Subject: Rotating clamshell grab for one-tonne mini excavators

Hello,

We make attachments for small excavators and sell them through dealers. They keep asking for a hydraulic rotating clamshell grab for machines of about one tonne, for trenches, post holes and loading soil. We expect to sell 400 a year. Complete factory cost should stay near €1,300.

It should hold 40 litres and carry 120 kg. Our customers' machines are light, so the grab may weigh 100 kg at most. It has to work in a trench 400 mm wide and 400 mm deep. From the arm pins to the cutting edges we can allow 800 mm at any opening, and the mouth should open at least 450 mm. Much of the work is beside walls and kerbs, where one shell can hardly move while the other digs.

The carrier gives 30 l/min of HLP 46 at 160 bar, through two double-acting circuits. Its four hoses end in M14 x 1.5 nuts for 24 degree cones. At 160 bar we need 4.8 kN of closing force at the edges and 700 N m of slewing torque. Slewing is endless, at 15 rpm. Opening and closing should each take between 1 and 2 seconds.

Arm and link are 90 mm wide, with 25 mm pins at 80 mm centres and ends of 35 mm radius.

Operators will scrape sideways and pull at stones with one corner. A snagged grab must give way without damage, and a burst hose must not drop the load. It lives outdoors in mud, and gets grease once a day at best. Dealers repair it with hand tools and a press.

Our works cuts, forms, welds, machines and paints steel. Local firms supply castings, forgings, gears, heat treatment, plating, mouldings and hydraulics.

Regards,
Head of product, attachments

## Design

## What the soil and the operator ask

Forty litres of wet soil weigh about 80 kg, so the 120 kg rating leaves room for stones. The hard cases come from the edges. In a full bite each lip must press with 4.8 kN. An operator who scrapes sideways can put a similar force across one lip, so I take 4.8 kN sideways as the second case. With the lips up to 683 mm below the arm pins, that is 3.3 kN m at the hanger. The twist is 700 N m when driven, and more when the grab snags.

## Two shells that needn't move together

A link or gear between the shells would keep them even, but beside a wall the blocked shell would then stop the other. A cylinder for each shell would free them, at the price of a second cylinder and more hoses. The cost aim rules that out. I use one floating cylinder between two levers. It pushes both shells with its full force and sets only the sum of their angles.

A vertical cylinder above the pivots also loses. This one measures 288 mm between eyes when retracted, against 151 mm between pivots and gear housing. Standing upright, it would take the grab to about 820 mm.

The levers stand above the pivots, so the rod goes out to close and the full piston area digs. A 40 mm bore gives 16 MPa x 1,257 mm² = 20.1 kN. The lever pins stand 85 mm above the pivots when closed and the lips 324 mm below: 20.1 x 85 / 324 = 5.3 kN. Pivot drag takes about 2 % of it, and greased bushes and seals a few more. At 7 % in all, 4.9 kN are left at the lips; pins at 78 mm would leave about 4.5 kN, which is too little. As the levers swing, the barrel's top rises to about 127 mm above the pivots, so the neck ends at 130 mm. A 32 mm bore would give 3.4 kN. So would, nearly, the rod side of this cylinder: 12.2 kN makes 3.2 kN at the lips.

Free shells need two aids. Stops on the pivot arms meet the beam's floor at 65 degrees open and 0.25 degrees past closed; without the closing stops, the shut pair could swing to one side together. A polyurethane washer, clamped at each pivot with about 6 kN, gives drag: 6 kN x 0.2 x 20 mm, plus 11 N m at a greased shim, makes 35 N m. An empty shell's weight pulls with an estimated 26 N m at most, so it stays where it was left, until creep or wear has taken a quarter of the clamping force.

## Shells sized by the trench

The shells are 320 mm wide inside and 340 mm over the cross tube's ends, which leaves 30 mm each side in the trench. The side area below the cutters' tops is about 0.058 m², so the two hold 0.058 x 0.32 x 2 = 37 litres struck.

Cast shells would need patterns and walls of about 8 mm. Laser-cut S355 does with 5 mm in sides and back, which serves both cost and weight. Edges that wear are 450 HB plate: 10 mm lips and 8 mm side cutters. Top, back, pivot arms and 3 mm webs close into a box that carries a corner load to the hub.

## Turning without end, under 800 mm

A motor on the slew axis would stand above the rotary union and raise the pins by its 145 mm, to about 830 mm overall. So the motor stands beside the hanger and drives a geared slewing ring, 14 teeth to 49, module 4. Since it stays on the head, only the cylinder's two lines must pass the rotary union.

An orbital motor of 100 cm³ stalls at about 215 N m at 160 bar; times 3.5 that is 750 N m, against 700 needed. The full 30 l/min would spin the grab at 86 rpm, so both slew lines have 1.2 mm orifices. They pass about 5.8 l/min, or 15 rpm after leakage.

A worm drive would hold its angle without oil, but a snag couldn't turn it back. Here a relief cartridge joins the two slew lines at 170 bar, and the grab yields at 100 cm³ x 17 MPa / 2π x 3.5 = 950 N m.

The side push puts up to 4.8 kN x 541 mm = 2.6 kN m on the ring. Its six M10 screws at 46 mm radius see at most 2 x 2.6 / (6 x 0.046) = 19 kN each, well below the preload of grade 10.9, about 43 kN.

## Hanger, neck and beam

Two 10 mm cheeks stand 92 mm apart for the 90 mm arm. The pins sit 116 mm above the deck, which keeps a 37 mm radius free over the union for the 35 mm arm ends. The arm pins are 42CrMo4, since the side push can bend them to about 390 MPa.

The crossbeam has two 12 mm faces, 78 mm apart, with a 10 mm floor between them. A box neck of 10 mm plates joins it to the ring's flange. I estimate about 215 MPa at the neck under the side push, still to be tested.

## Cut, weld, then bore

At 400 a year, laser-cut plate needs no tooling beyond welding jigs. Welding distorts, so ring seats and pin bores are machined afterwards, in line. Collars, hubs and pins are turned, the running pins hardened and ground. The cylinder is made in-house from drawn tube and bar, because its short eye-to-eye length suits no common size. Motor, slewing ring, valves, seals, bronze bushes, hoses and fittings are bought.

## Oil lines and a burst hose

Two hoses run from the union block to the motor. They leave the block sideways and stay low, so that the arm swings above them. Both ends stand on the head, so slewing never flexes them. Two more, 170 mm long, join the union's spindle to a load-holding valve under the barrel. Steel pipes link that valve to the cylinder, so a burst hose on either side of the union leaves the shells shut. An orifice in the closing line limits the rod to about 110 mm/s.

## Building it and taking it apart

Union, slewing ring and arm pins go onto the painted head, then the motor with its pinion, then the gear cover. The beam bolts on from below. The left shell is hung with the cylinder already in it, the inner hoses are joined, and the right shell follows. Notches in the far shell sides let a wrench reach the pivot screws. The gear cover is in halves that slide off sideways with the beam in place. Bushes press out, and six nipples take the grease.

## Check against the brief

- **40 litres:** met with a small heap; 37 litres struck.
- **120 kg payload:** the structure is laid out for 60 kg in each shell; to be tested.
- **Mass, 100 kg at most:** specified at 82 kg. My sum of the pieces is nearer 89 kg; to be weighed, but either meets the limit.
- **Trench 400 x 400 mm:** met. Up to about 465 mm above the lips nothing is wider than 340 mm. Deeper down, the motor's hose fittings at the side get in the way.
- **800 mm height:** met; 683 mm at worst, with the shells 25 degrees open.
- **450 mm mouth:** met, about 474 mm.
- **One shell blocked:** met; either shell moves alone between its stops, within the cylinder's stroke.
- **4.8 kN closing:** not shown yet: 5.3 kN before friction, and about 4.9 kN after it. The friction is an estimate and the margin only 2 %, so the force at the edges is to be tested. If it falls short, the cylinder needs a larger bore.
- **700 N m, endless, 15 rpm:** rotation is endless. The 750 N m are before losses in gears, bearing and seals, so torque and speed are to be tested.
- **1 to 2 seconds:** 132 mm at 110 mm/s closes in 1.2 s. Opening takes about 1.6 s, as less pressure drives the oil out through the orifice. To be tested with cold oil.
- **Arm and hose connections:** met in size. Where the arm swings, the outer hoses and their fittings stay within 70 mm of the deck. An arm end that lies level comes down to 116 - 35 = 81 mm, so it passes over them. Hoses arched upward would be touched at about 12 degrees of lean, and a crushed hose can burst. Behind its end the arm may be deeper, so the whole swing is to be tested on the carrier.
- **Snag:** yields at about 950 N m plus friction; to be tested, once gear teeth and key are worked out for it.
- **Burst hose:** met by the holding valve. Load and shells put at most some 11 bar on it, and it is set at 200.
- **Sideways scraping:** to be tested at hanger, neck and stops. The cheeks and the closing stops are the tightest spots. A cheek sees about 270 MPa if it takes the whole side push alone, and the stops an estimated 270 MPa when one shell's pair takes the whole cylinder force. S355 yields at 355 MPa, but fatigue is still to be worked out. The cheeks are drawn with outer beads only; their feet need full-penetration welds.
- **Pulling with one corner:** not shown; the twist in shell and hub must be calculated before release.
- **Mud and daily grease:** to be tested. The gear cover keeps out stones, not fine grit.
- **Dealer repair:** met for bushes, pins, hoses and cover. Missed for lips and side cutters, which are welded on: they must be bolted, or the buyer asked whether dealers can weld.
- **€1,300:** not costed. One cylinder, plate shells and bought drive parts serve it, but quotes and shop times must show it.

Two more weaknesses stay open. There is no slewing brake, so on a slope the grab can creep as the motor leaks; it needs a brake, unless the buyer, still to be asked, can do without. And the shells keep their places only while the pivot washers keep their grip; as these wear, the screws need retightening, each time with fresh threadlocker, since they also hold the pivot pins in. If the grip fades fast in trials, disc springs must go under the screws.

design.py (build123d, millimetres) builds the pieces and their assembly, and ends with product, the parts list, where each made piece names the folder of its shop programs. Its other words: bodies: what moves as one, the first standing still; joins: how the copies of a body hold; joints: a tree, each at 0 in the pose drawn; after: joints that move first; holds_by: the pair that keeps a setting, or hand, or load; stops: copies that meet at the end of a range; loops: pins that close a linkage; couples: gears, screws, belts and cables; cables: drawn only; order: each copy with the way it comes from, and how far; show: about six seconds of the product at work; stands: false if it is held, hung or bolted down; mounted: what a wall, door or bench holds; part_of: the larger machine; digs: goes into the ground; carries: the load of its use; yearly: how many are made in a year; spec: the ratings, loads, sizes and flows of such a product; drives: what moves each axis; tools: tool points with their payload. Part 1 of 3:

FILE: design.py
"""Hydraulic rotating clamshell grab for mini excavators: 40 litres, 160 bar, endless slew."""
import math

from build123d import *


def polar(r, angle, about=(0, 0)):
    return about[0] + r * math.cos(math.radians(angle)), about[1] + r * math.sin(math.radians(angle))


def turned(point, angle):
    return polar(point[1], angle + 90, polar(point[0], angle))


# ---- Axes and pose. Heights are measured from the line through the two shell pivots.
PIVOT_X = 155
HEAD_TURN = -17
LEFT_OPEN, RIGHT_OPEN, FULL_OPEN = 62, 11, 65
OVER_CLOSE = 0.25  # one shell may pass the middle by this: a step of 1.4 at the lips. The toes are dressed to it at the trial fit

# ---- Shell, drawn closed: origin on its pivot, x away from the mouth
SHELL_INSIDE = 320  # from the capacity
SIDE_T, BACK_T, TOP_T, CUTTER_T, LIP_T, LEVER_T = 5, 5, 6, 8, 10, 8
TOP_FRONT, TOP_SLOPE, TOP_W, TOP_OVERHANG = (86, 0), 30, 80, 2
BACK_LEAN, BACK_FLAT, BACK_R, BACK_ARC = 14, 50, 300, 58
LIP_SLOPE, LIP_PROUD = 12, 2
EDGE_LAND, LIP_LAND, EDGE_BEVEL = 2, 4, 25  # bevels on the inside
CUTTER_W, CUTTER_DROP = 50, 54
TUBE_AT, TUBE_D, TUBE_WALL, TUBE_PROUD = (78, -31), 33.7, 4, 5
WELD_PLAY = 0.35  # on the diameter of a tube, collar or pin in its laser-cut hole
LEVER_PIN_AT, EAR_R, EAR_GAP = (55, 85), 25, 42
EAR_WAIST, EAR_TOE, EAR_FOOT = (79, 29, -18), (77, 3, 5), (46, -12, 8)
ARM_HUB_R = 31
ARM_SNIPE, ARM_ARC, ARM_TAIL_W, ARM_WAIST, ARM_WAIST_R = 14, 15, 8, (70, -72), 30  # the arm runs on down the back
WEB_T, WEB_SEAM, WEB_ARC = 3, 26, 12  # closes top and back into a box from each arm to its side
DRAIN_R = 8  # a notch in the web's foot, the lowest place of the box at every opening
HEEL_REACH, HEEL_LAND, HEEL_H = 60, 10, 14  # opening stop
TOE_REACH, TOE_LAND, TOE_H, TOE_ROOT_H = 70, 14, 40, 60  # closing stop
THROAT_R, THROAT_FILLET, THROAT_RELIEF = 48, 14, 3  # heel and toe keep off the ends of the floor's seams
NOTCH_R = 25  # in the far sides, for the wrench on the pivot screws
HUB_D, HUB_L, HUB_BORE, HUB_NIPPLE_ANGLE = 48, 74, 34, 10

TOP_REAR = polar(TOP_W, -TOP_SLOPE, TOP_FRONT)
BACK_KNEE = polar(BACK_FLAT, -90 - BACK_LEAN, TOP_REAR)
BACK_CENTRE = polar(BACK_R, 180 - BACK_LEAN, BACK_KNEE)
BACK_END = polar(BACK_R, -BACK_LEAN - BACK_ARC, BACK_CENTRE)
LIP_GAP = polar(BACK_T, 90 - BACK_LEAN - BACK_ARC - LIP_SLOPE)[1]  # the seam opens outward
LIP_HEEL = polar(LIP_PROUD, LIP_SLOPE - 90, polar(LIP_GAP, 180 + LIP_SLOPE, BACK_END))
LIP_W = (LIP_HEEL[0] + PIVOT_X - polar(LIP_LAND, LIP_SLOPE)[1]) / math.cos(math.radians(LIP_SLOPE))
LIP_TIP = polar(LIP_W, 180 + LIP_SLOPE, LIP_HEEL)
PIVOT_HEIGHT = -turned(LIP_TIP, RIGHT_OPEN)[1]
SEAM_X = CUTTER_W - PIVOT_X
TOP_CORNER = polar(TOP_T, 90 - TOP_SLOPE, TOP_FRONT)
ARM_OUTSIDE = EAR_GAP / 2 + 2 * LEVER_T
WEB_HEAD, WEB_FOOT = polar(WEB_SEAM, -TOP_SLOPE, TOP_FRONT), polar(BACK_R - BACK_T, -BACK_LEAN - WEB_ARC, BACK_CENTRE)
WEB_H, WEB_L = math.dist(WEB_HEAD, WEB_FOOT), SHELL_INSIDE / 2 - ARM_OUTSIDE
LEVER_R = math.hypot(*LEVER_PIN_AT)
LEVER_ANGLE = math.degrees(math.atan2(LEVER_PIN_AT[1], LEVER_PIN_AT[0]))

# ---- Crossbeam and neck
BEAM_GAP, FACE_T, GUSSET_T, FLOOR_T = 78, 12, 10, 10
BEAM_END_R, CREASE_Z, BEAM_TOP = 32, 53, 130
CREASE_BEVEL = 8  # on the gusset's foot, from outside; its bead fills it from end to end
NECK_L, NECK_LEG = 122, 6
NECK_W, NECK_T = 86, 10  # a box of four plates, set in from the gussets by the leg of its fillet
FLOOR_L, FLOOR_BEVEL = 220, 4  # bevelled from both faces, so that its seams go right through
FLOOR_SLOT, FLOOR_WINDOW, FLOOR_WINDOW_X = (84, 56), (34, 50, 12), 75  # for the socket wrench
COLLAR_D, COLLAR_SEAT_D, COLLAR_PROUD, COLLAR_CHAMFER = 46, 42, 4, 1

# ---- Pins, their flags and bushes
PIVOT_D, LEVER_PIN_D, PIN_PLAY, PIN_PROUD, PIN_CHAMFER = 30, 22, 0.1, 1, 1  # the zinc takes 0.02 of the play
PIVOT_HEAD_D, CENTRE_MARK_D = 34, 4
FLAG_T, PIVOT_FLAG_REACH, LEVER_FLAG_REACH, FLAG_RIM, FLAG_END_R = 4, 40, 36, 6, 10  # on the far side
SPACER_D = 16
PIVOT_BUSH_L, EYE_BUSH_L, EYE_BORE, BUSH_GRIP = 30, 15, 25, 0.05  # ISO 4379 bores come E6 and close to H8 when pressed in
# A pivot pin's head slides in the near collar. The screw in its far end draws the head onto shim and hub, and the hub onto a
# polyurethane washer at the far collar. The beam's faces are not bent by this. The flag keeps the pin from turning
SHIM_D, SHIM_T = 42, 1
PIVOT_WASHER_D, PIVOT_WASHER_T = 50, 2.5  # drawn free, in the gap of 2 that it is squeezed to
PIVOT_FLAG_T, PIVOT_AF, PIVOT_FLAT_L, FLAG_PLAY, TAKE_UP = 6, 22, 6.5, 0.4, 1.5  # the pin ends short of the flag's face by the take-up
PIVOT_SCREW_D, PIVOT_HOLE = 12, (24, 30)  # thread and drilled depth
PIVOT_CAP_D, PIVOT_CAP_T = 42, 8  # under the screw, it bridges the flag's window
COLLAR_FACE = BEAM_GAP / 2 + FACE_T + COLLAR_PROUD
PIVOT_PIN_L = 2 * COLLAR_FACE + PIN_PROUD + PIVOT_FLAG_T - TAKE_UP
PIVOT_SHANK_L = SHIM_T + HUB_L / 2 + COLLAR_FACE + PIVOT_FLAG_T - TAKE_UP
LEVER_PIN_L = EAR_GAP + 2 * LEVER_T + PIN_PROUD + FLAG_T

# ---- Gear housing and hanger, in the head's frame: the motor stands toward -y
DECK_Z, DECK_T = 208, 12
RING_SEAT_D, RING_SEAT_H = 140, 1  # faced after welding
MOTOR_SEAT_H, PINION_PASS_D = 7, 72  # the motor lifts out with its pinion on
DRUM_R, SKIRT_T, SKIRT_H, SKIRT_BEND_R = 133, 4, 42, 4
NOSE_Y, NOSE_HALF, NOSE_ROOT_ANGLE = -180, 60, 36
COVER_T, COVER_HOLE_D, COVER_PINION_HOLE_D, COVER_GAP = 3, 184, 44, 1  # underside
POSTS, POST_R, POST_D, POST_HOLE = 8, 114, 16, (18, 22)  # thread and drilled depth
CHEEK_GAP, CHEEK_T, CHEEK_R = 92, 10, 27  # takes a 90 mm arm with 25 mm pins
ARM_PIN_D, ARM_PIN_PITCH, ARM_PIN_UP = 25, 80, 116
ARM_PIN_PLAY, ARM_HEAD_D, ARM_HEAD_H, ARM_HEAD_AF = 0.15, 36, 8, 30  # heads on the far side
ARM_THREAD_D, ARM_THREAD_L = 16, 26
ARM_PIN_L = CHEEK_GAP + 2 * CHEEK_T + 0.5
NOSE_ROOT = polar(DRUM_R, NOSE_ROOT_ANGLE - 90)
DECK_UNDER = DECK_Z - DECK_T
COVER_Z = DECK_UNDER - SKIRT_H - COVER_T

# ---- Slew gearing and bearing
MODULE, RING_TEETH, PINION_TEETH, SHIFT, BACKLASH = 4, 49, 14, 0.4, 0.2
CENTRES = MODULE * (RING_TEETH + PINION_TEETH) / 2
RATIO = RING_TEETH / PINION_TEETH
RING_H, RACE_H, RING_BORE, TRACK_D, RACE_GAP, BALL_D = 30, 25, 66, 130, 1, 10
INNER_BOLTS, INNER_BOLT_R, INNER_GRIP = 6, 46, 15
OUTER_HOLES, OUTER_BOLT_R, OUTER_THREAD = 12, 79, 20
RING_NIPPLE_AT, TEETH_NIPPLE_AT = (59, 0), (0, 98)
FLANGE_D, FLANGE_T, FLANGE_PILOT_H, FLANGE_PILOT_D = 180, 12, 3, 130.9
PINION_W, PINION_HUB_D, PINION_HUB_H = 31, 40, 10
END_WASHER_D, END_WASHER_T = 34, 4
RING_Z = DECK_UNDER + RING_SEAT_H - RING_H
FLANGE_Z = RING_Z - FLANGE_T
NECK_H = FLANGE_Z - BEAM_TOP

# ---- Orbital motor: SAE A two-bolt face, shaft 25 with DIN 6885 key, ports G1/2. Heights from its mounting face
MOTOR_BOLT_PITCH, MOTOR_BOLT_D, MOTOR_HOLE_D, MOTOR_SPIGOT_D, MOTOR_SPIGOT_H = 106.4, 12, 13.5, 82.55, 6
MOTOR_FLANGE_T, MOTOR_FLANGE_R, MOTOR_LUG_R = 14, 46, 12
MOTOR_STACK = [(82, 66), (86, 94), (80, 98), (77, 128), (76, 138)]  # steps of the casing: diameter, top
MOTOR_SCREWS, MOTOR_SCREW_R = 7, 29
PAD_OUT, PAD_R, PAD_END_R, PAD_HOLE_PITCH = 50, 16, 9, 36
MOTOR_PORTS = [(-17, 63), (17, 31)]
MOTOR_SHAFT_D, MOTOR_SHAFT_L, MOTOR_JOURNAL_D, MOTOR_SHOULDER = 25, 51, 28.5, 12
KEY_W, KEY_H, KEY_L, KEY_SUNK, KEYWAY_TO = 8, 7, 32, 4, 15.8
G_HALF_D, G_HALF_PITCH = 20.955, 1.814
PINION_Z = DECK_Z - MOTOR_SHOULDER - PINION_W - PINION_HUB_H

# ---- Rotary union between the cheeks. Heights from the deck; it leaves R37 free round each arm pin
BLOCK_X, BLOCK_Y, BLOCK_H, BLOCK_FOOT_X, BLOCK_FOOT_T = 88, 82, 73, 124, 6
BLOCK_PILOT_D, BLOCK_PILOT_H = 65.9, 16
BLOCK_SCREWS = (106, 48)
GUN_ROOM_D = 20  # for a grease gun on the slewing ring's nipple
BLOCK_RECESS_D, BLOCK_RECESS_H = 50, 7
PORT_LEVELS, SEAL_LEVELS, SLEW_LEVELS = (22, 47), (10, 35, 59), (30, 58)
GALLERY_Y, GALLERY_D, CROSSING_X, PORT_D, PORT_HOLE, BORE_LEAD = 30, 6, 28.5, 14, (12, 14.5), 1.5
CHANNEL_D, CHANNEL_W, UNION_SEAL_W = 47.5, 6, 3.2  # seal housings 40 x 47.5 x 3.2 to ISO 7425-2
CAVITY_Y, CAVITY_THREAD, CAVITY_SIDE_PORT = 27, (19.05, 25.4 / 16, 12.5), 16  # SAE 08-2 cartridge cavity, 3/4-16 UNF
CAVITY_STEPS = [(20.6, 2.8), (17.5, 19), (12.7, 28)]  # diameter and depth of its O-ring seat, core and nose
CAVITY_SEAT_ANGLE, CAVITY_LEAD_ANGLE, CAVITY_LEAD_L = 15, 20, 2  # the seat tapers to ISO 11926-1, and the nose has a lead-in for its seal
RELIEF_SEAL_BORE, RELIEF_SEAL_CORD = 16.4, 2.2
PLUG_D, PLUG_PITCH, PLUG_L, PLUG_SUNK, PLUG_HOLE = 8, 1, 8, 0.5, (10, 12)
SPINDLE_D, SPINDLE_HEAD_D, SPINDLE_HEAD_AF, SPINDLE_FLAT_H = 40, 50, 44, 18
SPINDLE_PLAY, CHROME = 0.06, 0.02  # spindle and rod are drawn as ground; their play is what the chrome leaves
SPINDLE_FLOAT = 1  # the flange turns the spindle without guiding it
SPINDLE_PORT_R, SPINDLE_PORT_TURN, DRILLING_D, BANJO_PORT_D, BANJO_HOLE = 12, 90, 8, 12, (14, 17)
WAIST_D, WAIST_W, RAMP, STUB_D = 38, 7, 15, 35  # the seals ride up ramps, and pass over the cross holes without touching them
SPINDLE_END_PLAY, THRUST_D, THRUST_T, CLIP_T, CLIP_GROOVE_D, CLIP_GROOVE_W = 0.3, 45, 1, 1.5, 33, 1.6
LID_T, LID_R, LID_LUG_R, LID_SCREWS, LID_HOLE = 3, 30, 7, 68, (9, 12)
JOURNAL_D = SPINDLE_D - SPINDLE_PLAY - 2 * CHROME
RAMP_L = (JOURNAL_D - WAIST_D) / 2 / math.tan(math.radians(RAMP))
SPINDLE_Z = FLANGE_Z - 1
SPINDLE_DECK = DECK_Z - SPINDLE_Z
SPINDLE_HEAD_H = SPINDLE_DECK - BLOCK_PILOT_H - SPINDLE_END_PLAY
SPINDLE_SHOULDER = SPINDLE_DECK + BLOCK_H - BLOCK_RECESS_H - SPINDLE_END_PLAY
SPINDLE_L = SPINDLE_DECK + BLOCK_H - 1
CLIP_LEVEL = BLOCK_H - BLOCK_RECESS_H + THRUST_T
LINK_X = CAVITY_SIDE_PORT - BLOCK_X / 2
CAVITY_LEAD_D = CAVITY_STEPS[2][0] + 2 * CAVITY_LEAD_L * math.tan(math.radians(CAVITY_LEAD_ANGLE))
# The cavity's two tapers: diameter and depth of the mouth, angle, length
CAVITY_TAPERS = [(CAVITY_STEPS[0][0], 0, CAVITY_SEAT_ANGLE, CAVITY_STEPS[0][1]), (CAVITY_LEAD_D, CAVITY_STEPS[1][1], CAVITY_LEAD_ANGLE, CAVITY_LEAD_L)]

# ---- Cylinder 40/25 x 135: z from the base pin toward the rod
BORE, BARREL_D, ROD_D, ROD_PLAY, STROKE, RETRACTED = 40, 50, 25, 0.06, 135, 288
EYE_W, EYE_D, EYE_FLAT = 40, 42, 16.5
BASE_TAIL, BASE_TAIL_CHAMFER, BASE_FLATS_TO, BASE_SHOULDER, BASE_SPIGOT, BASE_SPIGOT_D = 21, 7, 46, 50, 3, 39.9
BASE_PORT_Z, BASE_PORT_FACE, BASE_PORT_FACE_D, BASE_FEED_D = 33, 22.5, 22, 8
WELD_PREP = 2
ROD_SPIGOT_D, ROD_SPIGOT_L = 9, 1.5  # centres the rod on its eye; the rod is bevelled down to it and the groove welded full
PISTON_L, PISTON_D, PISTON_PILOT_D, PISTON_PILOT_L, PISTON_THREAD_D = 25, 39.8, 18, 7, 14
GUIDE_GROOVE, PISTON_GROOVE = (36, 3, 11), (32.5, 15.4, 18.6)  # diameter, from, to; seal housing 40 x 32.5 x 3.2 to ISO 7425-1
SPANNER_HOLE_D, SPANNER_HOLE_R, SPANNER_HOLE_DEPTH = 5, 13, 6
ROD_RELIEF_D, ROD_GROOVE = 11.7, (15.7, 19.5, 21.5)
LOCK_Z, LOCK_L = sum(GUIDE_GROOVE[1:]) / 2, 10  # set screw under the guide ring
GLAND_L, GLAND_NOSE_D, GLAND_NOSE_L, GLAND_THREAD_D, GLAND_THREAD_L = 40, 35, 7, 44, 14
GLAND_FLANGE_T, GLAND_AF, GLAND_RELIEF_D, GLAND_MOUTH_D, GLAND_SEAL_Z = 4, 46, 41.5, 28, 12
SEAL_CORD, SEAL_GROOVE_D, SEAL_GROOVE_W = 3, 35, 4
CUP_SEAT, WIPER_GROOVE = 26, (33, 34, 38)  # the rod seal lies behind the guide bush
GUIDE_BUSH_D, GUIDE_BUSH_L, GLAND_LAND_D = 30, 20, 25.2
FINE_PITCH, RELIEF_W, BARREL_RELIEF_D, BARREL_LEAD = 1.5, 3, 44.4, 3.5
BOSS_D, BOSS_H, BOSS_SEAT_D, BOSS_SUNK, FEED_D = 22, 18, 16, 1.5, 5
BOTTOM = BASE_SHOULDER + BASE_SPIGOT
GLAND_Z = BOTTOM + PISTON_L + STROKE
BARREL_L = GLAND_Z + GLAND_L - GLAND_FLANGE_T - BASE_SHOULDER
ROD_PORT_Z = GLAND_Z + 3
ROD_SHOULDER = PISTON_L - 1
ROD_L = RETRACTED - EYE_FLAT - BOTTOM - 1
ROD_GROUND_D = ROD_D - ROD_PLAY - 2 * CHROME
ROD_ROOT_D = ROD_SPIGOT_D - 0.1
ROD_BEVEL = (ROD_GROUND_D - ROD_ROOT_D) / 2

# ---- Fittings: M14 x 1.5 with 24 degree cone (DIN 3861) outside
HOSE_D, INNER_HOSE_D = 13, 10
NOSE_L, ELBOW_OUT, ELBOW_R, FERRULE_FROM, FERRULE_TO = 10, 24, 13, 25, 53
LONG_ELBOW_OUT = 36  # on the block's lower port: its hose passes outside the upper elbow
ELBOW_LEANS = (-90, -90, 90, 90)  # from upright: upper and lower motor port, lower and upper block port
BANJO_D, BANJO_W, BANJO_L, BANJO_BEND, COPPER_T = 20, 12, 32, 45, 1.5
BANJO_SPLAY = (25, 20)  # under the spindle and on the valve: each hose keeps to its own side of the barrel
ORIFICE_D, ORIFICE_L = 1.2, 2  # in the two slew lines and the closing line
MOTOR_ADAPTER, BLOCK_ADAPTER = (27, 8, 2), (19, 6, 1.5)  # across flats, hexagon, sealing washer

# ---- Load-holding valve, midway under the barrel on two like pipes
VALVE_SIZE, VALVE_PORT_Y, VALVE_PORT_Z = (26, 44, 50), 12, -12.5
PIPE_D, PIPE_BORE, PIPE_BEND_R, PIPE_STRAIGHTS = 8, 5, 20, (18, 16)
PIPE_CRANK = (BARREL_D / 2 + BOSS_H - BASE_PORT_FACE) / 2
PIPE_L = (ROD_PORT_Z - BASE_PORT_Z - VALVE_SIZE[2]) / 2 - NOSE_L

# ---- Weld beads: fillets by their two legs, caps by width and height
FILLET_LEG, LAP_LEG, CAP_W, CAP_H, BEAD_CROWN = 5, 8, 8, 1.5, 0.5
EAR_BEAD_L, EAR_BEAD_AT = 44, 33

CLEAR = {5: 5.5, 6: 6.6, 8: 9, 10: 11, 12: 13.5}
LEAD = 0.5  # lead-in chamfer
UP = (Align.CENTER, Align.CENTER, Align.MIN)
CUT = Mode.SUBTRACT


# ---------------------------------------------------------------- features
def wrapped(*corners):
    """Sketch stretched anticlockwise round circles (x, y, r): r = 0 is a sharp corner, r < 0 a hollow."""
    corners = [(*c, 0)[:3] for c in corners]
    sides = []
    for (x0, y0, r0), (x1, y1, r1) in zip(corners, corners[1:] + corners[:1]):
        out = math.degrees(math.atan2(y1 - y0, x1 - x0) - math.acos((r0 - r1) / math.hypot(x1 - x0, y1 - y0)))
        sides.append((polar(r0, out, (x0, y0)), polar(r1, out, (x1, y1))))
    with BuildSketch() as sketch:
        with BuildLine():
            for (start, end), (onward, _) in zip(sides, sides[1:] + sides[:1]):
                side = Line(start, end)
                if math.dist(end, onward) > 1e-6:
                    TangentArc(end, onward, tangent=side % 1)
        make_face()
    return sketch.sketch


def gear(teeth, shift):
    """Sketch of an involute spur gear, 20 degrees, with a tooth on +x."""
    pitch, pressure = MODULE * teeth / 2, math.radians(20)
    base, tip, root = pitch * math.cos(pressure), pitch + MODULE * (1 + shift), pitch - MODULE * (1.25 - shift)
    thickness = MODULE * (math.pi / 2 + 2 * shift * math.tan(pressure)) - BACKLASH

    def half(r):
        roll = math.acos(base / max(r, base))
        return math.degrees(thickness / (2 * pitch) + math.tan(pressure) - pressure - math.tan(roll) + roll)

    foot = max(base, root)
    radii = [foot + (tip - foot) * (k / 5) ** 1.5 for k in range(6)]
    with BuildSketch() as sketch:
        with BuildLine():
            for k in range(teeth):
                a, b = 360 * k / teeth, 360 * (k + 1) / teeth
                for way in (-1, 1):
                    Spline([polar(r, a + way * half(r)) for r in radii])
                    if root < base:
                        Line(polar(root, a + way * half(base)), polar(base, a + way * half(base)))
                ThreePointArc(polar(tip, a - half(tip)), polar(tip, a), polar(tip, a + half(tip)))
                ThreePointArc(polar(root, a + half(root)), polar(root, (a + b) / 2), polar(root, b - half(root)))
        make_face()
    return sketch.sketch


def disc(d, z0, z1, mode=Mode.ADD):
    with Locations((0, 0, z0)):
        Cylinder(d / 2, z1 - z0, align=UP, mode=mode)


def band(d0, d1, z0, z1, mode=Mode.ADD):
    at = Plane.XY.offset(z0)
    add(Solid.make_cylinder(d1 / 2, z1 - z0, at) - Solid.make_cylinder(d0 / 2, z1 - z0, at), mode=mode)


def hexagon(af, z0, z1):
    with BuildSketch(Plane.XY.offset(z0)) as flats:
        RegularPolygon(af / 2, 6, major_radius=False)
    with BuildPart() as nut:
        extrude(flats.sketch, amount=z1 - z0)
        with BuildSketch(Plane.XZ):
            Polygon((0, z0), (af / 2, z0), (af / 2 + z1 - z0, (z0 + z1) / 2), (af / 2, z1), (0, z1), align=None)
        revolve(axis=Axis.Z, mode=Mode.INTERSECT)
    add(nut.part)


def drilled(d, at, way, depth):
    """A hole from at along way, which ends in the drill's point."""
    mouth = Plane(at, z_dir=way)
    add(Solid.make_cylinder(d / 2, depth, mouth), mode=CUT)
    add(Solid.make_cone(d / 2, 0, 0.18 * d, mouth.offset(depth)), mode=CUT)


def tapped(d, pitch, at, way, thread, depth):
    add(Solid.make_cylinder(d / 2, thread, Plane(at, z_dir=way)), mode=CUT)
    drilled(round(d - pitch, 1), at, way, depth)


def rims(body, *places):
    """The circular edges (diameter, z) about the z axis."""
    circles = body.edges().filter_by(GeomType.CIRCLE)
    return [e for e in circles for d, z in places if abs(2 * e.radius - d) < 1e-3 and (e.arc_center - Vector(0, 0, z)).length < 1e-3]


def under_lip(x, start):
    """The point at x on the line through start that falls toward the mouth like the lip."""
    return x, start[1] + (x - start[0]) * math.tan(math.radians(LIP_SLOPE))


def beam_outline():
    """Sketch of the crossbeam from the side: round ends about the pivots, slopes up to the neck."""
    return wrapped((PIVOT_X, 0, BEAM_END_R), (NECK_L / 2, BEAM_TOP), (-NECK_L / 2, BEAM_TOP), (-PIVOT_X, 0, BEAM_END_R))


def housing_outline():
    """Sketch of the gear housing from above: the drum, and the nose under the motor."""
    with BuildSketch() as plan:
        Circle(DRUM_R)
        Polygon((-NOSE_HALF, NOSE_Y), (NOSE_HALF, NOSE_Y), NOSE_ROOT, (-NOSE_ROOT[0], NOSE_ROOT[1]), align=None)
        fillet(plan.vertices().group_by(Axis.Y)[0], SKIRT_BEND_R + SKIRT_T)
    return plan.sketch


def circle_of(count, r, start=0):
    return [polar(r, start + 360 * k / count) for k in range(count)]


def corners_of(x, y):
    return [(i * x / 2, j * y / 2) for i, j in ((1, 1), (-1, 1), (-1, -1), (1, -1))]


POST_PLACES = circle_of(POSTS, POST_R, 180 / POSTS)
INNER_BOLT_PLACES = circle_of(INNER_BOLTS, INNER_BOLT_R)
OUTER_HOLE_PLACES = circle_of(OUTER_HOLES, OUTER_BOLT_R)
OUTER_BOLT_PLACES = [(x, y) for x, y in OUTER_HOLE_PLACES if abs(abs(y) - BEAM_GAP / 2) > FACE_T]  # the four over the gussets stay free
OUTER_BOLTS = len(OUTER_BOLT_PLACES)
LID_SCREW_PLACES = circle_of(2, LID_SCREWS / 2)
MOTOR_BOLT_PLACES = [(way * MOTOR_BOLT_PITCH / 2, -CENTRES) for way in (1, -1)]
ARM_PIN_PLACES = [(way * ARM_PIN_PITCH / 2, ARM_PIN_UP) for way in (1, -1)]
FLAG_SCREW_PLACES = [(way * (PIVOT_X - PIVOT_FLAG_REACH), 0) for way in (1, -1)]
EAR_SCREW_AT = polar(LEVER_R - LEVER_FLAG_REACH, LEVER_ANGLE)
# The block's ports (face, y, z): slew A and B out to the motor, slew A and B in, close and open in.
BLOCK_PORTS = [*[(1, GALLERY_Y, z) for z in SLEW_LEVELS], (-1, -GALLERY_Y, SLEW_LEVELS[0]), (-1, GALLERY_Y, SLEW_LEVELS[1]), *[(-1, 0, z) for z in PORT_LEVELS]]
# Its plugged drillings (mouth, way, depth): A across to its gallery, and B down to the relief valve's side.
BLOCK_LINKS = [((CROSSING_X, -BLOCK_Y / 2, SLEW_LEVELS[0]), (0, 1, 0), BLOCK_Y / 2 + GALLERY_Y), ((LINK_X, GALLERY_Y, BLOCK_H), (0, 0, -1), BLOCK_H - SLEW_LEVELS[0])]


# ---------------------------------------------------------------- head
def make_deck():
    with BuildPart() as deck:
        extrude(housing_outline(), amount=DECK_T)
        Hole(RING_BORE / 2)
        disc(RING_SEAT_D, 0, RING_SEAT_H, CUT)
        with Locations((0, -CENTRES)):
            Hole(PINION_PASS_D / 2)
            disc(MOTOR_SPIGOT_D, DECK_T - MOTOR_SEAT_H, DECK_T, CUT)
        with Locations(*MOTOR_BOLT_PLACES):
            Hole(MOTOR_BOLT_D / 2)
        with Locations(*INNER_BOLT_PLACES):
            Hole(10 / 2)
        with Locations(*corners_of(*BLOCK_SCREWS)):
            Hole(8 / 2)
        with Locations(RING_NIPPLE_AT, TEETH_NIPPLE_AT):
            Hole(6 / 2)
    return deck.part


def make_drum_skirt():
    with BuildPart() as skirt:
        with BuildSketch(Plane.XZ.rotated((0, 0, NOSE_ROOT_ANGLE - 90))):
            with Locations((DRUM_R, 0)):
                Rectangle(SKIRT_T, SKIRT_H, align=(Align.MAX, Align.MIN))
        revolve(axis=Axis.Z, revolution_arc=360 - 2 * NOSE_ROOT_ANGLE)
    return skirt.part


NOSE_FLARE = math.degrees(math.atan2(NOSE_ROOT[1] - NOSE_Y, NOSE_ROOT[0] - NOSE_HALF))
NOSE_FLANK = math.dist(NOSE_ROOT, (NOSE_HALF, NOSE_Y))
NOSE_BEND_X = NOSE_HALF - (SKIRT_BEND_R + SKIRT_T) * math.tan(math.radians(NOSE_FLARE / 2))


def make_nose_skirt():
    end = polar(NOSE_FLANK, NOSE_FLARE, (NOSE_HALF, NOSE_Y))
    inner_end = polar(SKIRT_T, NOSE_FLARE + 90, end)
    bend = (NOSE_BEND_X, NOSE_Y + SKIRT_BEND_R + SKIRT_T)
    right = [(*bend, SKIRT_BEND_R + SKIRT_T), (*end, 0), (*inner_end, 0), (*bend, -SKIRT_BEND_R)]
    with BuildPart() as skirt:
        extrude(wrapped(*right, *[(-x, y, r) for x, y, r in reversed(right)]), amount=SKIRT_H)
    return skirt.part


def make_cover_post():
    with BuildPart() as post:
        disc(POST_D, 0, SKIRT_H)
        chamfer(rims(post, (POST_D, 0)), LEAD)
        tapped(8, 1.25, (0, 0, 0), (0, 0, 1), *POST_HOLE)
    return post.part


def make_gear_cover():
    """One of two like halves, which come off sideways with the beam in place."""
    with BuildPart() as cover:
        extrude(housing_outline(), amount=COVER_T)
        Hole(COVER_HOLE_D / 2)
        with Locations((0, -CENTRES)):
            Hole(COVER_PINION_HOLE_D / 2)
        with Locations(*POST_PLACES):
            Hole(CLEAR[8] / 2)
        split(bisect_by=Plane.YZ.offset(COVER_GAP / 2))
    return cover.part


def make_cheek():
    half = ARM_PIN_PITCH / 2 + CHEEK_R
    with BuildPart() as cheek:
        extrude(wrapped((-half, 0), (half, 0), *[(*at, CHEEK_R) for at in ARM_PIN_PLACES]), amount=CHEEK_T)
        with Locations(*ARM_PIN_PLACES):
            Hole(ARM_PIN_D / 2)
    return cheek.part


def make_arm_pin():
    shank, tip = ARM_PIN_D - ARM_PIN_PLAY, ARM_PIN_L + ARM_THREAD_L
    with BuildPart() as pin:
        disc(ARM_HEAD_D, -ARM_HEAD_H, 0)
        disc(shank, 0, ARM_PIN_L)
        disc(ARM_THREAD_D, ARM_PIN_L, tip)
        chamfer(rims(pin, (ARM_HEAD_D, -ARM_HEAD_H), (shank, ARM_PIN_L), (ARM_THREAD_D, tip)), PIN_CHAMFER)
        Box(ARM_HEAD_AF, 2 * ARM_HEAD_D, 2 * tip, mode=Mode.INTERSECT)
    return pin.part


def make_pinion():
    top = PINION_HUB_H + PINION_W
    with BuildPart() as pinion:
        disc(PINION_HUB_D, 0, PINION_HUB_H)
        extrude(gear(PINION_TEETH, SHIFT).moved(Pos(0, 0, PINION_HUB_H)), amount=PINION_W)
        Hole(MOTOR_SHAFT_D / 2)
        chamfer(rims(pinion, (PINION_HUB_D, 0), (MOTOR_SHAFT_D, 0), (MOTOR_SHAFT_D, top)), LEAD)
        Box(KEYWAY_TO, KEY_W, top, align=(Align.MIN, Align.CENTER, Align.MIN), mode=CUT)
    return pinion.part


def make_end_washer():
    with BuildPart() as washer:
        band(CLEAR[8], END_WASHER_D, 0, END_WASHER_T)
    return washer.part


def make_union_block():
    """Casing of the rotary union, which holds its three seals. Two galleries beside the bore pass the slew oil on to the
    motor's hoses; the relief valve lies between them, on the motor's side of the orifices."""
    face, (a, b) = BLOCK_X / 2, SLEW_LEVELS
    with BuildPart() as block:
        Box(BLOCK_X, BLOCK_Y, BLOCK_H, align=UP)
        Box(BLOCK_FOOT_X, BLOCK_Y, BLOCK_FOOT_T, align=UP)
        disc(BLOCK_PILOT_D, -BLOCK_PILOT_H, 0)
        Hole(SPINDLE_D / 2)
        disc(BLOCK_RECESS_D, BLOCK_H - BLOCK_RECESS_H, BLOCK_H, CUT)
        chamfer(rims(block, (SPINDLE_D, -BLOCK_PILOT_H)), BORE_LEAD)
        chamfer(rims(block, (BLOCK_PILOT_D, -BLOCK_PILOT_H)), LEAD)
        with Locations(*corners_of(*BLOCK_SCREWS)):
            Hole(CLEAR[8] / 2)
        with BuildSketch():
            with Locations(polar(GUN_ROOM_D / 2, 0, RING_NIPPLE_AT)):
                SlotCenterToCenter(GUN_ROOM_D, GUN_ROOM_D)
        extrude(amount=BLOCK_FOOT_T, mode=CUT)
        for x, y in LID_SCREW_PLACES:
            tapped(5, 0.8, (x, y, BLOCK_H), (0, 0, -1), *LID_HOLE)
        for z in SEAL_LEVELS:
            disc(CHANNEL_D, z - UNION_SEAL_W / 2, z + UNION_SEAL_W / 2, CUT)
        for z in PORT_LEVELS:
            disc(CHANNEL_D, z - CHANNEL_W / 2, z + CHANNEL_W / 2, CUT)
            drilled(FEED_D, (-face, 0, z), (1, 0, 0), face)
        for way, y, z in BLOCK_PORTS:
            tapped(PORT_D, FINE_PITCH, (way * face, y, z), (-way, 0, 0), *PORT_HOLE)
        with Locations(Plane((-face, CAVITY_Y, a), z_dir=(1, 0, 0))):
            for d, depth in (*CAVITY_STEPS[1:], CAVITY_THREAD[::2]):
                disc(d, 0, depth, CUT)
            for d, depth, angle, length in CAVITY_TAPERS:
                with Locations((0, 0, depth)):
                    Cone(d / 2, d / 2 - length * math.tan(math.radians(angle)), length, align=UP, mode=CUT)
        drilled(GALLERY_D, (face, GALLERY_Y, a), (-1, 0, 0), face - LINK_X)
        drilled(GALLERY_D, (face, GALLERY_Y, b), (-1, 0, 0), BLOCK_X)
        drilled(GALLERY_D, (-face, -GALLERY_Y, a), (1, 0, 0), face + CROSSING_X)
        for mouth, way, depth in BLOCK_LINKS:
            tapped(PLUG_D, PLUG_PITCH, mouth, way, *PLUG_HOLE)
            drilled(GALLERY_D, mouth, way, depth)
    return block.part


def make_union_lid():
    right, left = LID_SCREW_PLACES
    with BuildPart() as lid:
        extrude(wrapped((*right, LID_LUG_R), (0, 0, LID_R), (*left, LID_LUG_R), (0, 0, LID_R)), amount=LID_T)
        with Locations(*LID_SCREW_PLACES):
            Hole(CLEAR[5] / 2)
    return lid.part


# ---------------------------------------------------------------- rotor
def make_union_spindle():
    """Turns with the neck. One drilling leads from each waist down to a banjo port."""
    with BuildPart() as spindle:
        with BuildSketch(Plane.XZ):
            waists = [(d / 2, SPINDLE_DECK + z + up) for z in PORT_LEVELS for d, up in (
                (JOURNAL_D, -WAIST_W / 2 - RAMP_L), (WAIST_D, -WAIST_W / 2), (WAIST_D, WAIST_W / 2), (JOURNAL_D, WAIST_W / 2 + RAMP_L))]
            lead_in = [(JOURNAL_D / 2, SPINDLE_SHOULDER - RAMP_L), (WAIST_D / 2, SPINDLE_SHOULDER), (0, SPINDLE_SHOULDER)]
            Polygon((0, 0), (JOURNAL_D / 2, 0), *waists, *lead_in, align=None)
        revolve(axis=Axis.Z)
        disc(SPINDLE_HEAD_D, 0, SPINDLE_HEAD_H)
        disc(STUB_D, SPINDLE_SHOULDER, SPINDLE_L)
        chamfer(rims(spindle, (SPINDLE_HEAD_D, 0)), PIN_CHAMFER)
        chamfer(rims(spindle, (STUB_D, SPINDLE_L)), LEAD)
        band(CLIP_GROOVE_D, SPINDLE_D, SPINDLE_DECK + CLIP_LEVEL, SPINDLE_DECK + CLIP_LEVEL + CLIP_GROOVE_W, CUT)
        with Locations((0, SPINDLE_HEAD_AF / 2 + 5), (0, -SPINDLE_HEAD_AF / 2 - 5)):
            Box(SPINDLE_HEAD_D, 10, SPINDLE_FLAT_H, align=UP, mode=CUT)
        for way, z in zip((1, -1), PORT_LEVELS):
            port = (way * SPINDLE_PORT_R, 0, 0)
            tapped(BANJO_PORT_D, FINE_PITCH, port, (0, 0, 1), *BANJO_HOLE)
            drilled(DRILLING_D, port, (0, 0, 1), SPINDLE_DECK + z + 3)
            drilled(FEED_D, (way * SPINDLE_D / 2, 0, SPINDLE_DECK + z), (-way, 0, 0), SPINDLE_D / 2 - SPINDLE_PORT_R)
    return spindle.part


def make_neck_flange():
    with BuildPart() as flange:
        disc(FLANGE_D, 0, FLANGE_T)
        disc(FLANGE_PILOT_D, FLANGE_T, FLANGE_T + FLANGE_PILOT_H)
        with BuildSketch():
            Circle((SPINDLE_HEAD_D + SPINDLE_FLOAT) / 2)
            Rectangle(FLANGE_D, SPINDLE_HEAD_AF + SPINDLE_FLOAT, rotation=SPINDLE_PORT_TURN, mode=Mode.INTERSECT)
        extrude(amount=FLANGE_T + FLANGE_PILOT_H, mode=CUT)
        with Locations(*OUTER_BOLT_PLACES):
            Hole(CLEAR[10] / 2)
    return flange.part


def make_neck_side():
    with BuildPart() as side:
        Box(NECK_L, NECK_H, NECK_T, align=(Align.CENTER, Align.MIN, Align.MIN))
    return side.part


def make_neck_end():
    with BuildPart() as end:
        Box(NECK_W - 2 * NECK_T, NECK_H, NECK_T, align=(Align.CENTER, Align.MIN, Align.MIN))
    return end.part


def make_gusset():
    with BuildPart() as gusset:
        extrude(beam_outline(), amount=GUSSET_T)
        split(bisect_by=Plane((0, CREASE_Z, 0), z_dir=(0, 1, 0)))
        split(bisect_by=Plane((0, CREASE_Z + CREASE_BEVEL, GUSSET_T), z_dir=(0, 1, -1)))
    return gusset.part


def make_beam_face():
    with BuildPart() as face:
        extrude(beam_outline(), amount=FACE_T)
        split(bisect_by=Plane((0, CREASE_Z, 0), z_dir=(0, -1, 0)))
        with Locations((PIVOT_X, 0), (-PIVOT_X, 0)):
            Hole((COLLAR_SEAT_D + WELD_PLAY) / 2)
        with Locations(*FLAG_SCREW_PLACES):
            Hole(8 / 2)
    return face.part


def floor_outline():
    with BuildSketch() as plan:
        Rectangle(FLOOR_L, BEAM_GAP)
        SlotOverall(*FLOOR_SLOT, mode=CUT)
        with Locations((FLOOR_WINDOW_X, 0), (-FLOOR_WINDOW_X, 0)):
            RectangleRounded(*FLOOR_WINDOW, mode=CUT)
    return plan.sketch


def make_beam_floor():
    with BuildPart() as floor:
        extrude(floor_outline(), amount=FLOOR_T)
        chamfer([e for e in floor.edges().filter_by(Axis.X) if e.length > FLOOR_L - 1], FLOOR_BEVEL)
    return floor.part


def beam_collar(bore):
    with BuildPart() as collar:
        disc(COLLAR_SEAT_D, -FACE_T, 0)
        disc(COLLAR_D, 0, COLLAR_PROUD)
        Hole(bore / 2)
        chamfer(rims(collar, (COLLAR_D, COLLAR_PROUD)), COLLAR_CHAMFER)
        chamfer(rims(collar, (COLLAR_SEAT_D, -FACE_T), (bore, -FACE_T), (bore, COLLAR_PROUD)), LEAD)
    return collar.part


def make_pivot_collar():
    return beam_collar(PIVOT_HEAD_D)


def make_far_collar():
    return beam_collar(PIVOT_D)


def centre_mark(z):
    add(Solid.make_cone(CENTRE_MARK_D / 2, 0, CENTRE_MARK_D / 2, Plane((0, 0, z), z_dir=(0, 0, -1))), mode=CUT)


def make_pivot_pin():
    shank, head = PIVOT_D - PIN_PLAY, PIVOT_HEAD_D - PIN_PLAY
    with BuildPart() as pin:
        disc(shank, 0, PIVOT_SHANK_L)
        disc(head, PIVOT_SHANK_L, PIVOT_PIN_L)
        chamfer(rims(pin, (shank, 0), (head, PIVOT_PIN_L)), PIN_CHAMFER)
        with Locations(*[(0, way * (PIVOT_AF / 2 + 5)) for way in (1, -1)]):
            Box(PIVOT_D, 10, PIVOT_FLAT_L, align=UP, mode=CUT)
        tapped(PIVOT_SCREW_D, 1.75, (0, 0, 0), (0, 0, 1), *PIVOT_HOLE)
        centre_mark(PIVOT_PIN_L)
    return pin.part


def make_lever_pin():
    with BuildPart() as pin:
        disc(LEVER_PIN_D - PIN_PLAY, 0, LEVER_PIN_L)
        chamfer(pin.edges().filter_by(GeomType.CIRCLE), PIN_CHAMFER)
        centre_mark(LEVER_PIN_L)
    return pin.part


def flag_outline(d, reach):
    return wrapped((0, 0, d / 2 + FLAG_RIM), (reach, 0, FLAG_END_R))


def make_pivot_flag():
    """Its window fits over the pin's two flats."""
    with BuildPart() as flag:
        extrude(flag_outline(PIVOT_D, PIVOT_FLAG_REACH), amount=PIVOT_FLAG_T)
        with BuildSketch():
            Circle((PIVOT_D + FLAG_PLAY) / 2)
            Rectangle(2 * PIVOT_D, PIVOT_AF + FLAG_PLAY, mode=Mode.INTERSECT)
        extrude(amount=PIVOT_FLAG_T, mode=CUT)
        with Locations((PIVOT_FLAG_REACH, 0)):
            Hole(CLEAR[8] / 2)
    return flag.part


def make_pivot_cap():
    with BuildPart() as cap:
        band(CLEAR[PIVOT_SCREW_D], PIVOT_CAP_D, 0, PIVOT_CAP_T)
    return cap.part


def make_lever_flag():
    with BuildPart() as flag:
        extrude(flag_outline(LEVER_PIN_D, LEVER_FLAG_REACH), amount=FLAG_T)
        Hole((LEVER_PIN_D - PIN_PLAY + WELD_PLAY) / 2)
        with Locations((LEVER_FLAG_REACH, 0)):
            Hole(CLEAR[6] / 2)
    return flag.part


def make_flag_spacer():
    with BuildPart() as spacer:
        band(CLEAR[8], SPACER_D, 0, COLLAR_PROUD)
    return spacer.part


# ---------------------------------------------------------------- shell
def make_shell_side():
    with BuildPart() as side:
        with BuildSketch():
            with BuildLine():
                Polyline(BACK_END, under_lip(SEAM_X, BACK_END), (SEAM_X, 0), TOP_FRONT, TOP_REAR, BACK_KNEE)
                RadiusArc(BACK_KNEE, BACK_END, BACK_R)
            make_face()
        extrude(amount=SIDE_T, dir=(0, 0, 1))
        with Locations(TUBE_AT):
            Hole((TUBE_D + WELD_PLAY) / 2)
    return side.part


def make_notched_side():
    """The side behind the flags: a straight wrench reaches the pivot screw through its notch."""
    with BuildPart() as side:
        add(make_shell_side())
        Hole(NOTCH_R)
    return side.part


def make_shell_web():
    with BuildPart() as web:
        Box(WEB_H, WEB_L, WEB_T, align=(Align.MIN, Align.CENTER, Align.MIN))
        with Locations((WEB_H, 0)):
            Hole(DRAIN_R)
    return web.part


def make_shell_back():
    inner = BACK_R - BACK_T
    with BuildPart() as back:
        with BuildSketch():
            with BuildLine():
                knee, end = polar(inner, -BACK_LEAN, BACK_CENTRE), polar(inner, -BACK_LEAN - BACK_ARC, BACK_CENTRE)
                Polyline(knee, polar(BACK_T, 180 - BACK_LEAN, TOP_REAR), TOP_REAR, BACK_KNEE)
                RadiusArc(BACK_KNEE, BACK_END, BACK_R)
                Line(BACK_END, end)
                RadiusArc(knee, end, inner)
            make_face()
        extrude(amount=SHELL_INSIDE, dir=(0, 0, 1))
    return back.part


def make_shell_top():
    with BuildPart() as top:
        Box(TOP_W + TOP_OVERHANG, SHELL_INSIDE + 2 * SIDE_T, TOP_T, align=(Align.MIN, Align.CENTER, Align.MIN))
    return top.part


def bevel(x, z, way):
    """Cuts a bevel that rises toward +x from an edge along y; way = -1 takes it off the underside."""
    run = CUTTER_W
    with BuildSketch(Plane.XZ) as wedge:
        Polygon((x, z), polar(run, way * EDGE_BEVEL, (x, z)), (x, z + way * run), align=None)
    extrude(wedge.sketch, amount=2 * SHELL_INSIDE, both=True, mode=CUT)


def make_lip():
    with BuildPart() as lip:
        Box(LIP_W, SHELL_INSIDE, LIP_T, align=(Align.MIN, Align.CENTER, Align.MIN))
        bevel(0, LIP_LAND, 1)
    return lip.part


def side_cutter(way):
    mouth = -PIVOT_X + 0.5  # the lips meet first
    with BuildPart() as cutter:
        with BuildSketch():
            Polygon(under_lip(mouth, LIP_HEEL), under_lip(SEAM_X, LIP_HEEL), (SEAM_X, 0), (mouth, -CUTTER_DROP), align=None)
        extrude(amount=CUTTER_T)
        bevel(mouth, CUTTER_T / 2 - way * (CUTTER_T / 2 - EDGE_LAND), way)
    return cutter.part


def make_left_cutter():
    return side_cutter(-1)


def make_right_cutter():
    return side_cutter(1)


TUBE_L = SHELL_INSIDE + 2 * (SIDE_T + TUBE_PROUD)


def make_cross_tube():
    with BuildPart() as tube:
        band(TUBE_D - 2 * TUBE_WALL, TUBE_D, -TUBE_L / 2, TUBE_L / 2)
    return tube.part


def make_pivot_arm():
    """Carries the shell on its hub, and is a bulkhead under top and back; its sniped corner vents the box.
    The heel comes down on the beam's floor at full opening; the toe comes up under it just past closed."""
    floor, under, inner = FLOOR_T - BEAM_END_R, -BEAM_END_R, BACK_R - BACK_T
    heel_root, toe_root = ((-math.sqrt(THROAT_R**2 - z**2), z) for z in (floor + THROAT_RELIEF, under - THROAT_RELIEF))
    heel = [(ARM_HUB_R / 2, 1.4 * ARM_HUB_R), (-HEEL_REACH, floor + HEEL_H), (-HEEL_REACH, floor), (HEEL_LAND - HEEL_REACH, floor), heel_root]
    toe = [toe_root, (TOE_LAND - TOE_REACH, under), (-TOE_REACH, under), (-TOE_REACH, under - TOE_H), (-ARM_HUB_R, under - TOE_ROOT_H)]
    fork = [*[turned(point, -FULL_OPEN) for point in heel], *[turned(point, OVER_CLOSE) for point in toe]]
    knee, tail = polar(inner, -BACK_LEAN, BACK_CENTRE), polar(inner, -BACK_LEAN - ARM_ARC, BACK_CENTRE)
    snipe = [polar(BACK_FLAT - ARM_SNIPE, 90 - BACK_LEAN, knee), polar(TOP_W - BACK_T - ARM_SNIPE, -TOP_SLOPE, TOP_FRONT)]
    with BuildPart() as arm:
        with BuildSketch() as outline:
            with BuildLine():
                Polyline(knee, *snipe, TOP_FRONT, *fork, ARM_WAIST, polar(ARM_TAIL_W, 180 - BACK_LEAN - ARM_ARC, tail), tail)
                RadiusArc(knee, tail, inner)
            make_face()
            add(wrapped((0, 0, ARM_HUB_R), TOP_FRONT, TOP_CORNER))
            fillet([v for v in outline.vertices() if abs(math.hypot(v.X, v.Y) - THROAT_R) < 1e-3], THROAT_FILLET)
            fillet([v for v in outline.vertices() if math.dist((v.X, v.Y), ARM_WAIST) < 1e-3], ARM_WAIST_R)
        extrude(amount=LEVER_T, dir=(0, 0, 1))
        Hole((HUB_D + WELD_PLAY) / 2)
        with Locations(TUBE_AT):
            Hole((TUBE_D + WELD_PLAY) / 2)
    return arm.part


def make_lever_ear():
    with BuildPart() as ear:
        extrude(wrapped((0, 0, ARM_HUB_R), EAR_FOOT, EAR_TOE, EAR_WAIST, (*LEVER_PIN_AT, EAR_R)), amount=LEVER_T)
        Hole((HUB_D + WELD_PLAY) / 2)
        with Locations(LEVER_PIN_AT):
            Hole(LEVER_PIN_D / 2)
        with Locations(EAR_SCREW_AT):
            Hole(6 / 2)
    return ear.part


def make_hub():
    with BuildPart() as hub:
        band(HUB_BORE, HUB_D, -HUB_L / 2, HUB_L / 2)
        chamfer(hub.edges().filter_by(GeomType.CIRCLE), LEAD)
        drilled(6, (0, 0, 0), (1, 0, 0), HUB_D)
    return hub.part

# ---------------------------------------------------------------- cylinder
def make_cylinder_base():
    with BuildPart() as base:
        disc(BARREL_D, -BASE_TAIL, BASE_SHOULDER)
        disc(BASE_SPIGOT_D, BASE_SHOULDER, BOTTOM)
        chamfer(rims(base, (BARREL_D, -BASE_TAIL)), BASE_TAIL_CHAMFER)
        chamfer(rims(base, (BARREL_D, BASE_SHOULDER)), WELD_PREP)
        chamfer(rims(base, (BASE_SPIGOT_D, BOTTOM)), LEAD)
        with Locations(*[(0, way * (EYE_W / 2 + 5), -BASE_TAIL) for way in (1, -1)]):
            Box(BARREL_D, 10, BASE_TAIL + BASE_FLATS_TO, align=UP, mode=CUT)
        with Locations(Plane.XZ):
            Hole(EYE_BORE / 2)
        drilled(6, (0, 0, -BASE_TAIL), (0, 0, 1), BASE_TAIL)
        port = (BASE_PORT_FACE, 0, BASE_PORT_Z)
        with Locations(Plane(port, z_dir=(1, 0, 0))):
            disc(BASE_PORT_FACE_D, 0, 5, CUT)
        tapped(BANJO_PORT_D, FINE_PITCH, port, (-1, 0, 0), BANJO_HOLE[0], BASE_PORT_FACE + 3)
        drilled(BASE_FEED_D, (0, 0, BOTTOM), (0, 0, -1), BOTTOM - BASE_PORT_Z)
    return base.part


def make_barrel():
    thread = BARREL_L - GLAND_THREAD_L
    with BuildPart() as barrel:
        band(BORE, BARREL_D, 0, BARREL_L)
        chamfer(rims(barrel, (BARREL_D, 0)), WELD_PREP)
        disc(GLAND_THREAD_D, thread, BARREL_L, CUT)
        disc(BARREL_RELIEF_D, thread - RELIEF_W, thread, CUT)
        with Locations((0, 0, thread - RELIEF_W - BARREL_LEAD)):
            Cone(BORE / 2, (GLAND_THREAD_D - FINE_PITCH) / 2, BARREL_LEAD, align=UP, mode=CUT)
        with Locations(Plane((BARREL_D / 2, 0, ROD_PORT_Z - BASE_SHOULDER), z_dir=(1, 0, 0))):
            disc(BOSS_SEAT_D, -BOSS_SUNK, 0, CUT)
            disc(FEED_D, -BARREL_D / 2, 0, CUT)
    return barrel.part


def make_port_boss():
    with BuildPart() as boss:
        disc(BOSS_D, 0, BOSS_H)
        disc(BOSS_SEAT_D - 0.4, -BOSS_SUNK, 0)
        Hole(FEED_D / 2)
        tapped(BANJO_PORT_D, FINE_PITCH, (0, 0, BOSS_H), (0, 0, -1), *BANJO_HOLE)
    return boss.part


def make_gland():
    flange = GLAND_L - GLAND_FLANGE_T
    with BuildPart() as gland:
        disc(GLAND_NOSE_D, 0, GLAND_NOSE_L)
        disc(BORE - ROD_PLAY, GLAND_NOSE_L, flange)
        disc(GLAND_THREAD_D, flange - GLAND_THREAD_L, flange)
        disc(BARREL_D, flange, GLAND_L)
        Hole(GLAND_LAND_D / 2)
        disc(GUIDE_BUSH_D, 0, CUP_SEAT, CUT)
        chamfer(rims(gland, (BORE - ROD_PLAY, GLAND_NOSE_L), (GUIDE_BUSH_D, 0), (BARREL_D, GLAND_L)), LEAD)
        chamfer(rims(gland, (GLAND_THREAD_D, flange - GLAND_THREAD_L)), 1)
        band(SEAL_GROOVE_D, BORE, GLAND_SEAL_Z - SEAL_GROOVE_W / 2, GLAND_SEAL_Z + SEAL_GROOVE_W / 2, CUT)
        band(GLAND_RELIEF_D, GLAND_THREAD_D, flange - RELIEF_W, flange, CUT)
        disc(*WIPER_GROOVE, CUT)
        disc(GLAND_MOUTH_D, WIPER_GROOVE[2], GLAND_L, CUT)
        Box(2 * BARREL_D, GLAND_AF, GLAND_L, align=UP, mode=Mode.INTERSECT)
    return gland.part


def make_piston():
    with BuildPart() as piston:
        band(PISTON_THREAD_D, PISTON_D, 0, PISTON_L)
        disc(PISTON_PILOT_D, PISTON_L - PISTON_PILOT_L - 1, PISTON_L, CUT)
        chamfer(rims(piston, (PISTON_D, 0), (PISTON_D, PISTON_L), (PISTON_PILOT_D, PISTON_L)), LEAD)
        for d, z0, z1 in (GUIDE_GROOVE, PISTON_GROOVE):
            band(d, BORE, z0, z1, CUT)
        for x, y in circle_of(2, SPANNER_HOLE_R):
            drilled(SPANNER_HOLE_D, (x, y, 0), (0, 0, 1), SPANNER_HOLE_DEPTH)
        drilled(5, (0, 0, LOCK_Z), (0, 1, 0), PISTON_D)
    return piston.part


def make_rod():
    d, pilot_d, pilot = ROD_GROUND_D, PISTON_PILOT_D - ROD_PLAY, ROD_SHOULDER - PISTON_PILOT_L
    with BuildPart() as rod:
        disc(PISTON_THREAD_D, 0, pilot)
        disc(pilot_d, pilot, ROD_SHOULDER)
        disc(d, ROD_SHOULDER, ROD_L)
        chamfer(rims(rod, (PISTON_THREAD_D, 0), (d, ROD_SHOULDER)), 1)
        chamfer(rims(rod, (d, ROD_L)), ROD_BEVEL)
        disc(ROD_ROOT_D, ROD_L, ROD_L + ROD_SPIGOT_L)
        band(ROD_RELIEF_D, PISTON_THREAD_D, pilot - RELIEF_W, pilot, CUT)
        band(ROD_GROOVE[0], PISTON_PILOT_D, *ROD_GROOVE[1:], CUT)
    return rod.part


def make_rod_eye():
    with BuildPart() as eye:
        band(EYE_BORE, EYE_D, -EYE_W / 2, EYE_W / 2)
        chamfer(eye.edges().filter_by(GeomType.CIRCLE), LEAD)
        split(bisect_by=Plane.YZ.offset(-EYE_FLAT))
        with Locations(Plane.YZ.offset(-EYE_FLAT)):
            disc(ROD_SPIGOT_D, 0, ROD_SPIGOT_L, CUT)
        drilled(6, (0, 0, 0), (1, 0, 0), EYE_D)
    return eye.part


# ---------------------------------------------------------------- weld beads
def fillet_section(out, up):
    """Sketch of a slightly crowned fillet in the corner between +x and +y."""
    with BuildSketch() as section:
        with BuildLine():
            Polyline((0, up), (0, 0), (out, 0))
            SagittaArc((0, up), (out, 0), BEAD_CROWN * min(out, up) / FILLET_LEG)
        make_face()
    return section.sketch


def fillet_bead(out, up, length):
    with BuildPart() as bead:
        extrude(fillet_section(out, up), amount=length / 2, both=True)
    return bead.part


def ring_bead(d, up):
    """Round a tube or collar that stands on z = 0."""
    with BuildPart() as bead:
        revolve(Plane.XZ * Pos(d / 2, 0) * fillet_section(FILLET_LEG, up), axis=Axis.Z)
    return bead.part


def cap_bead(length):
    """Over a flush seam along z; it rises toward +y."""
    with BuildPart() as bead:
        with BuildSketch():
            with BuildLine():
                Line((-CAP_W / 2, 0), (CAP_W / 2, 0))
                SagittaArc((-CAP_W / 2, 0), (CAP_W / 2, 0), CAP_H)
            make_face()
        extrude(amount=length / 2, both=True)
    return bead.part


def groove_bead(*section):
    """Fills a groove round the z axis; its section is given by (diameter, z) points."""
    with BuildPart() as bead:
        with BuildSketch(Plane.XZ):
            Polygon(*[(d / 2, z) for d, z in section], align=None)
        revolve(axis=Axis.Z)
    return bead.part


def make_floor_bead():
    """Fills one bevel of the beam's floor, flush."""
    with BuildPart() as bead:
        with BuildSketch():
            Polygon((0, 0), (FLOOR_BEVEL, 0), (0, FLOOR_BEVEL), align=None)
        extrude(amount=FLOOR_L / 2, both=True)
    return bead.part


def make_crease_bead():
    """Fills the gusset's bevel, and runs out over the step to the thicker face."""
    with BuildPart() as bead:
        with BuildSketch(Plane.YZ):
            with Locations((CREASE_Z, GUSSET_T)):
                Polygon((0, 0), (0, -CREASE_BEVEL), (CREASE_BEVEL, 0), align=None)
                add(fillet_section(CREASE_BEVEL, FACE_T - GUSSET_T))
        extrude(amount=PIVOT_X, both=True)
        extrude(beam_outline(), amount=FACE_T, mode=Mode.INTERSECT)
    return bead.part


def make_flange_bead():
    """Round the neck, where it meets the flange on z = 0."""
    with BuildPart() as bead:
        with BuildSketch():
            Rectangle(NECK_L + 2 * NECK_LEG, NECK_W + 2 * NECK_LEG)
        extrude(amount=NECK_LEG, taper=45)
        Box(NECK_L, NECK_W, NECK_LEG, align=UP, mode=CUT)
    return bead.part


def make_skirt_bead():
    """In the corner between nose and drum."""
    on_drum = polar(DRUM_R, NOSE_ROOT_ANGLE - 90 + math.degrees(LAP_LEG / DRUM_R))
    with BuildPart() as bead:
        with BuildSketch():
            Polygon(NOSE_ROOT, polar(-LAP_LEG, NOSE_FLARE, NOSE_ROOT), on_drum, align=None)
            Circle(DRUM_R, mode=CUT)
        extrude(amount=(SKIRT_H + DECK_T) / 2, both=True)
    return bead.part
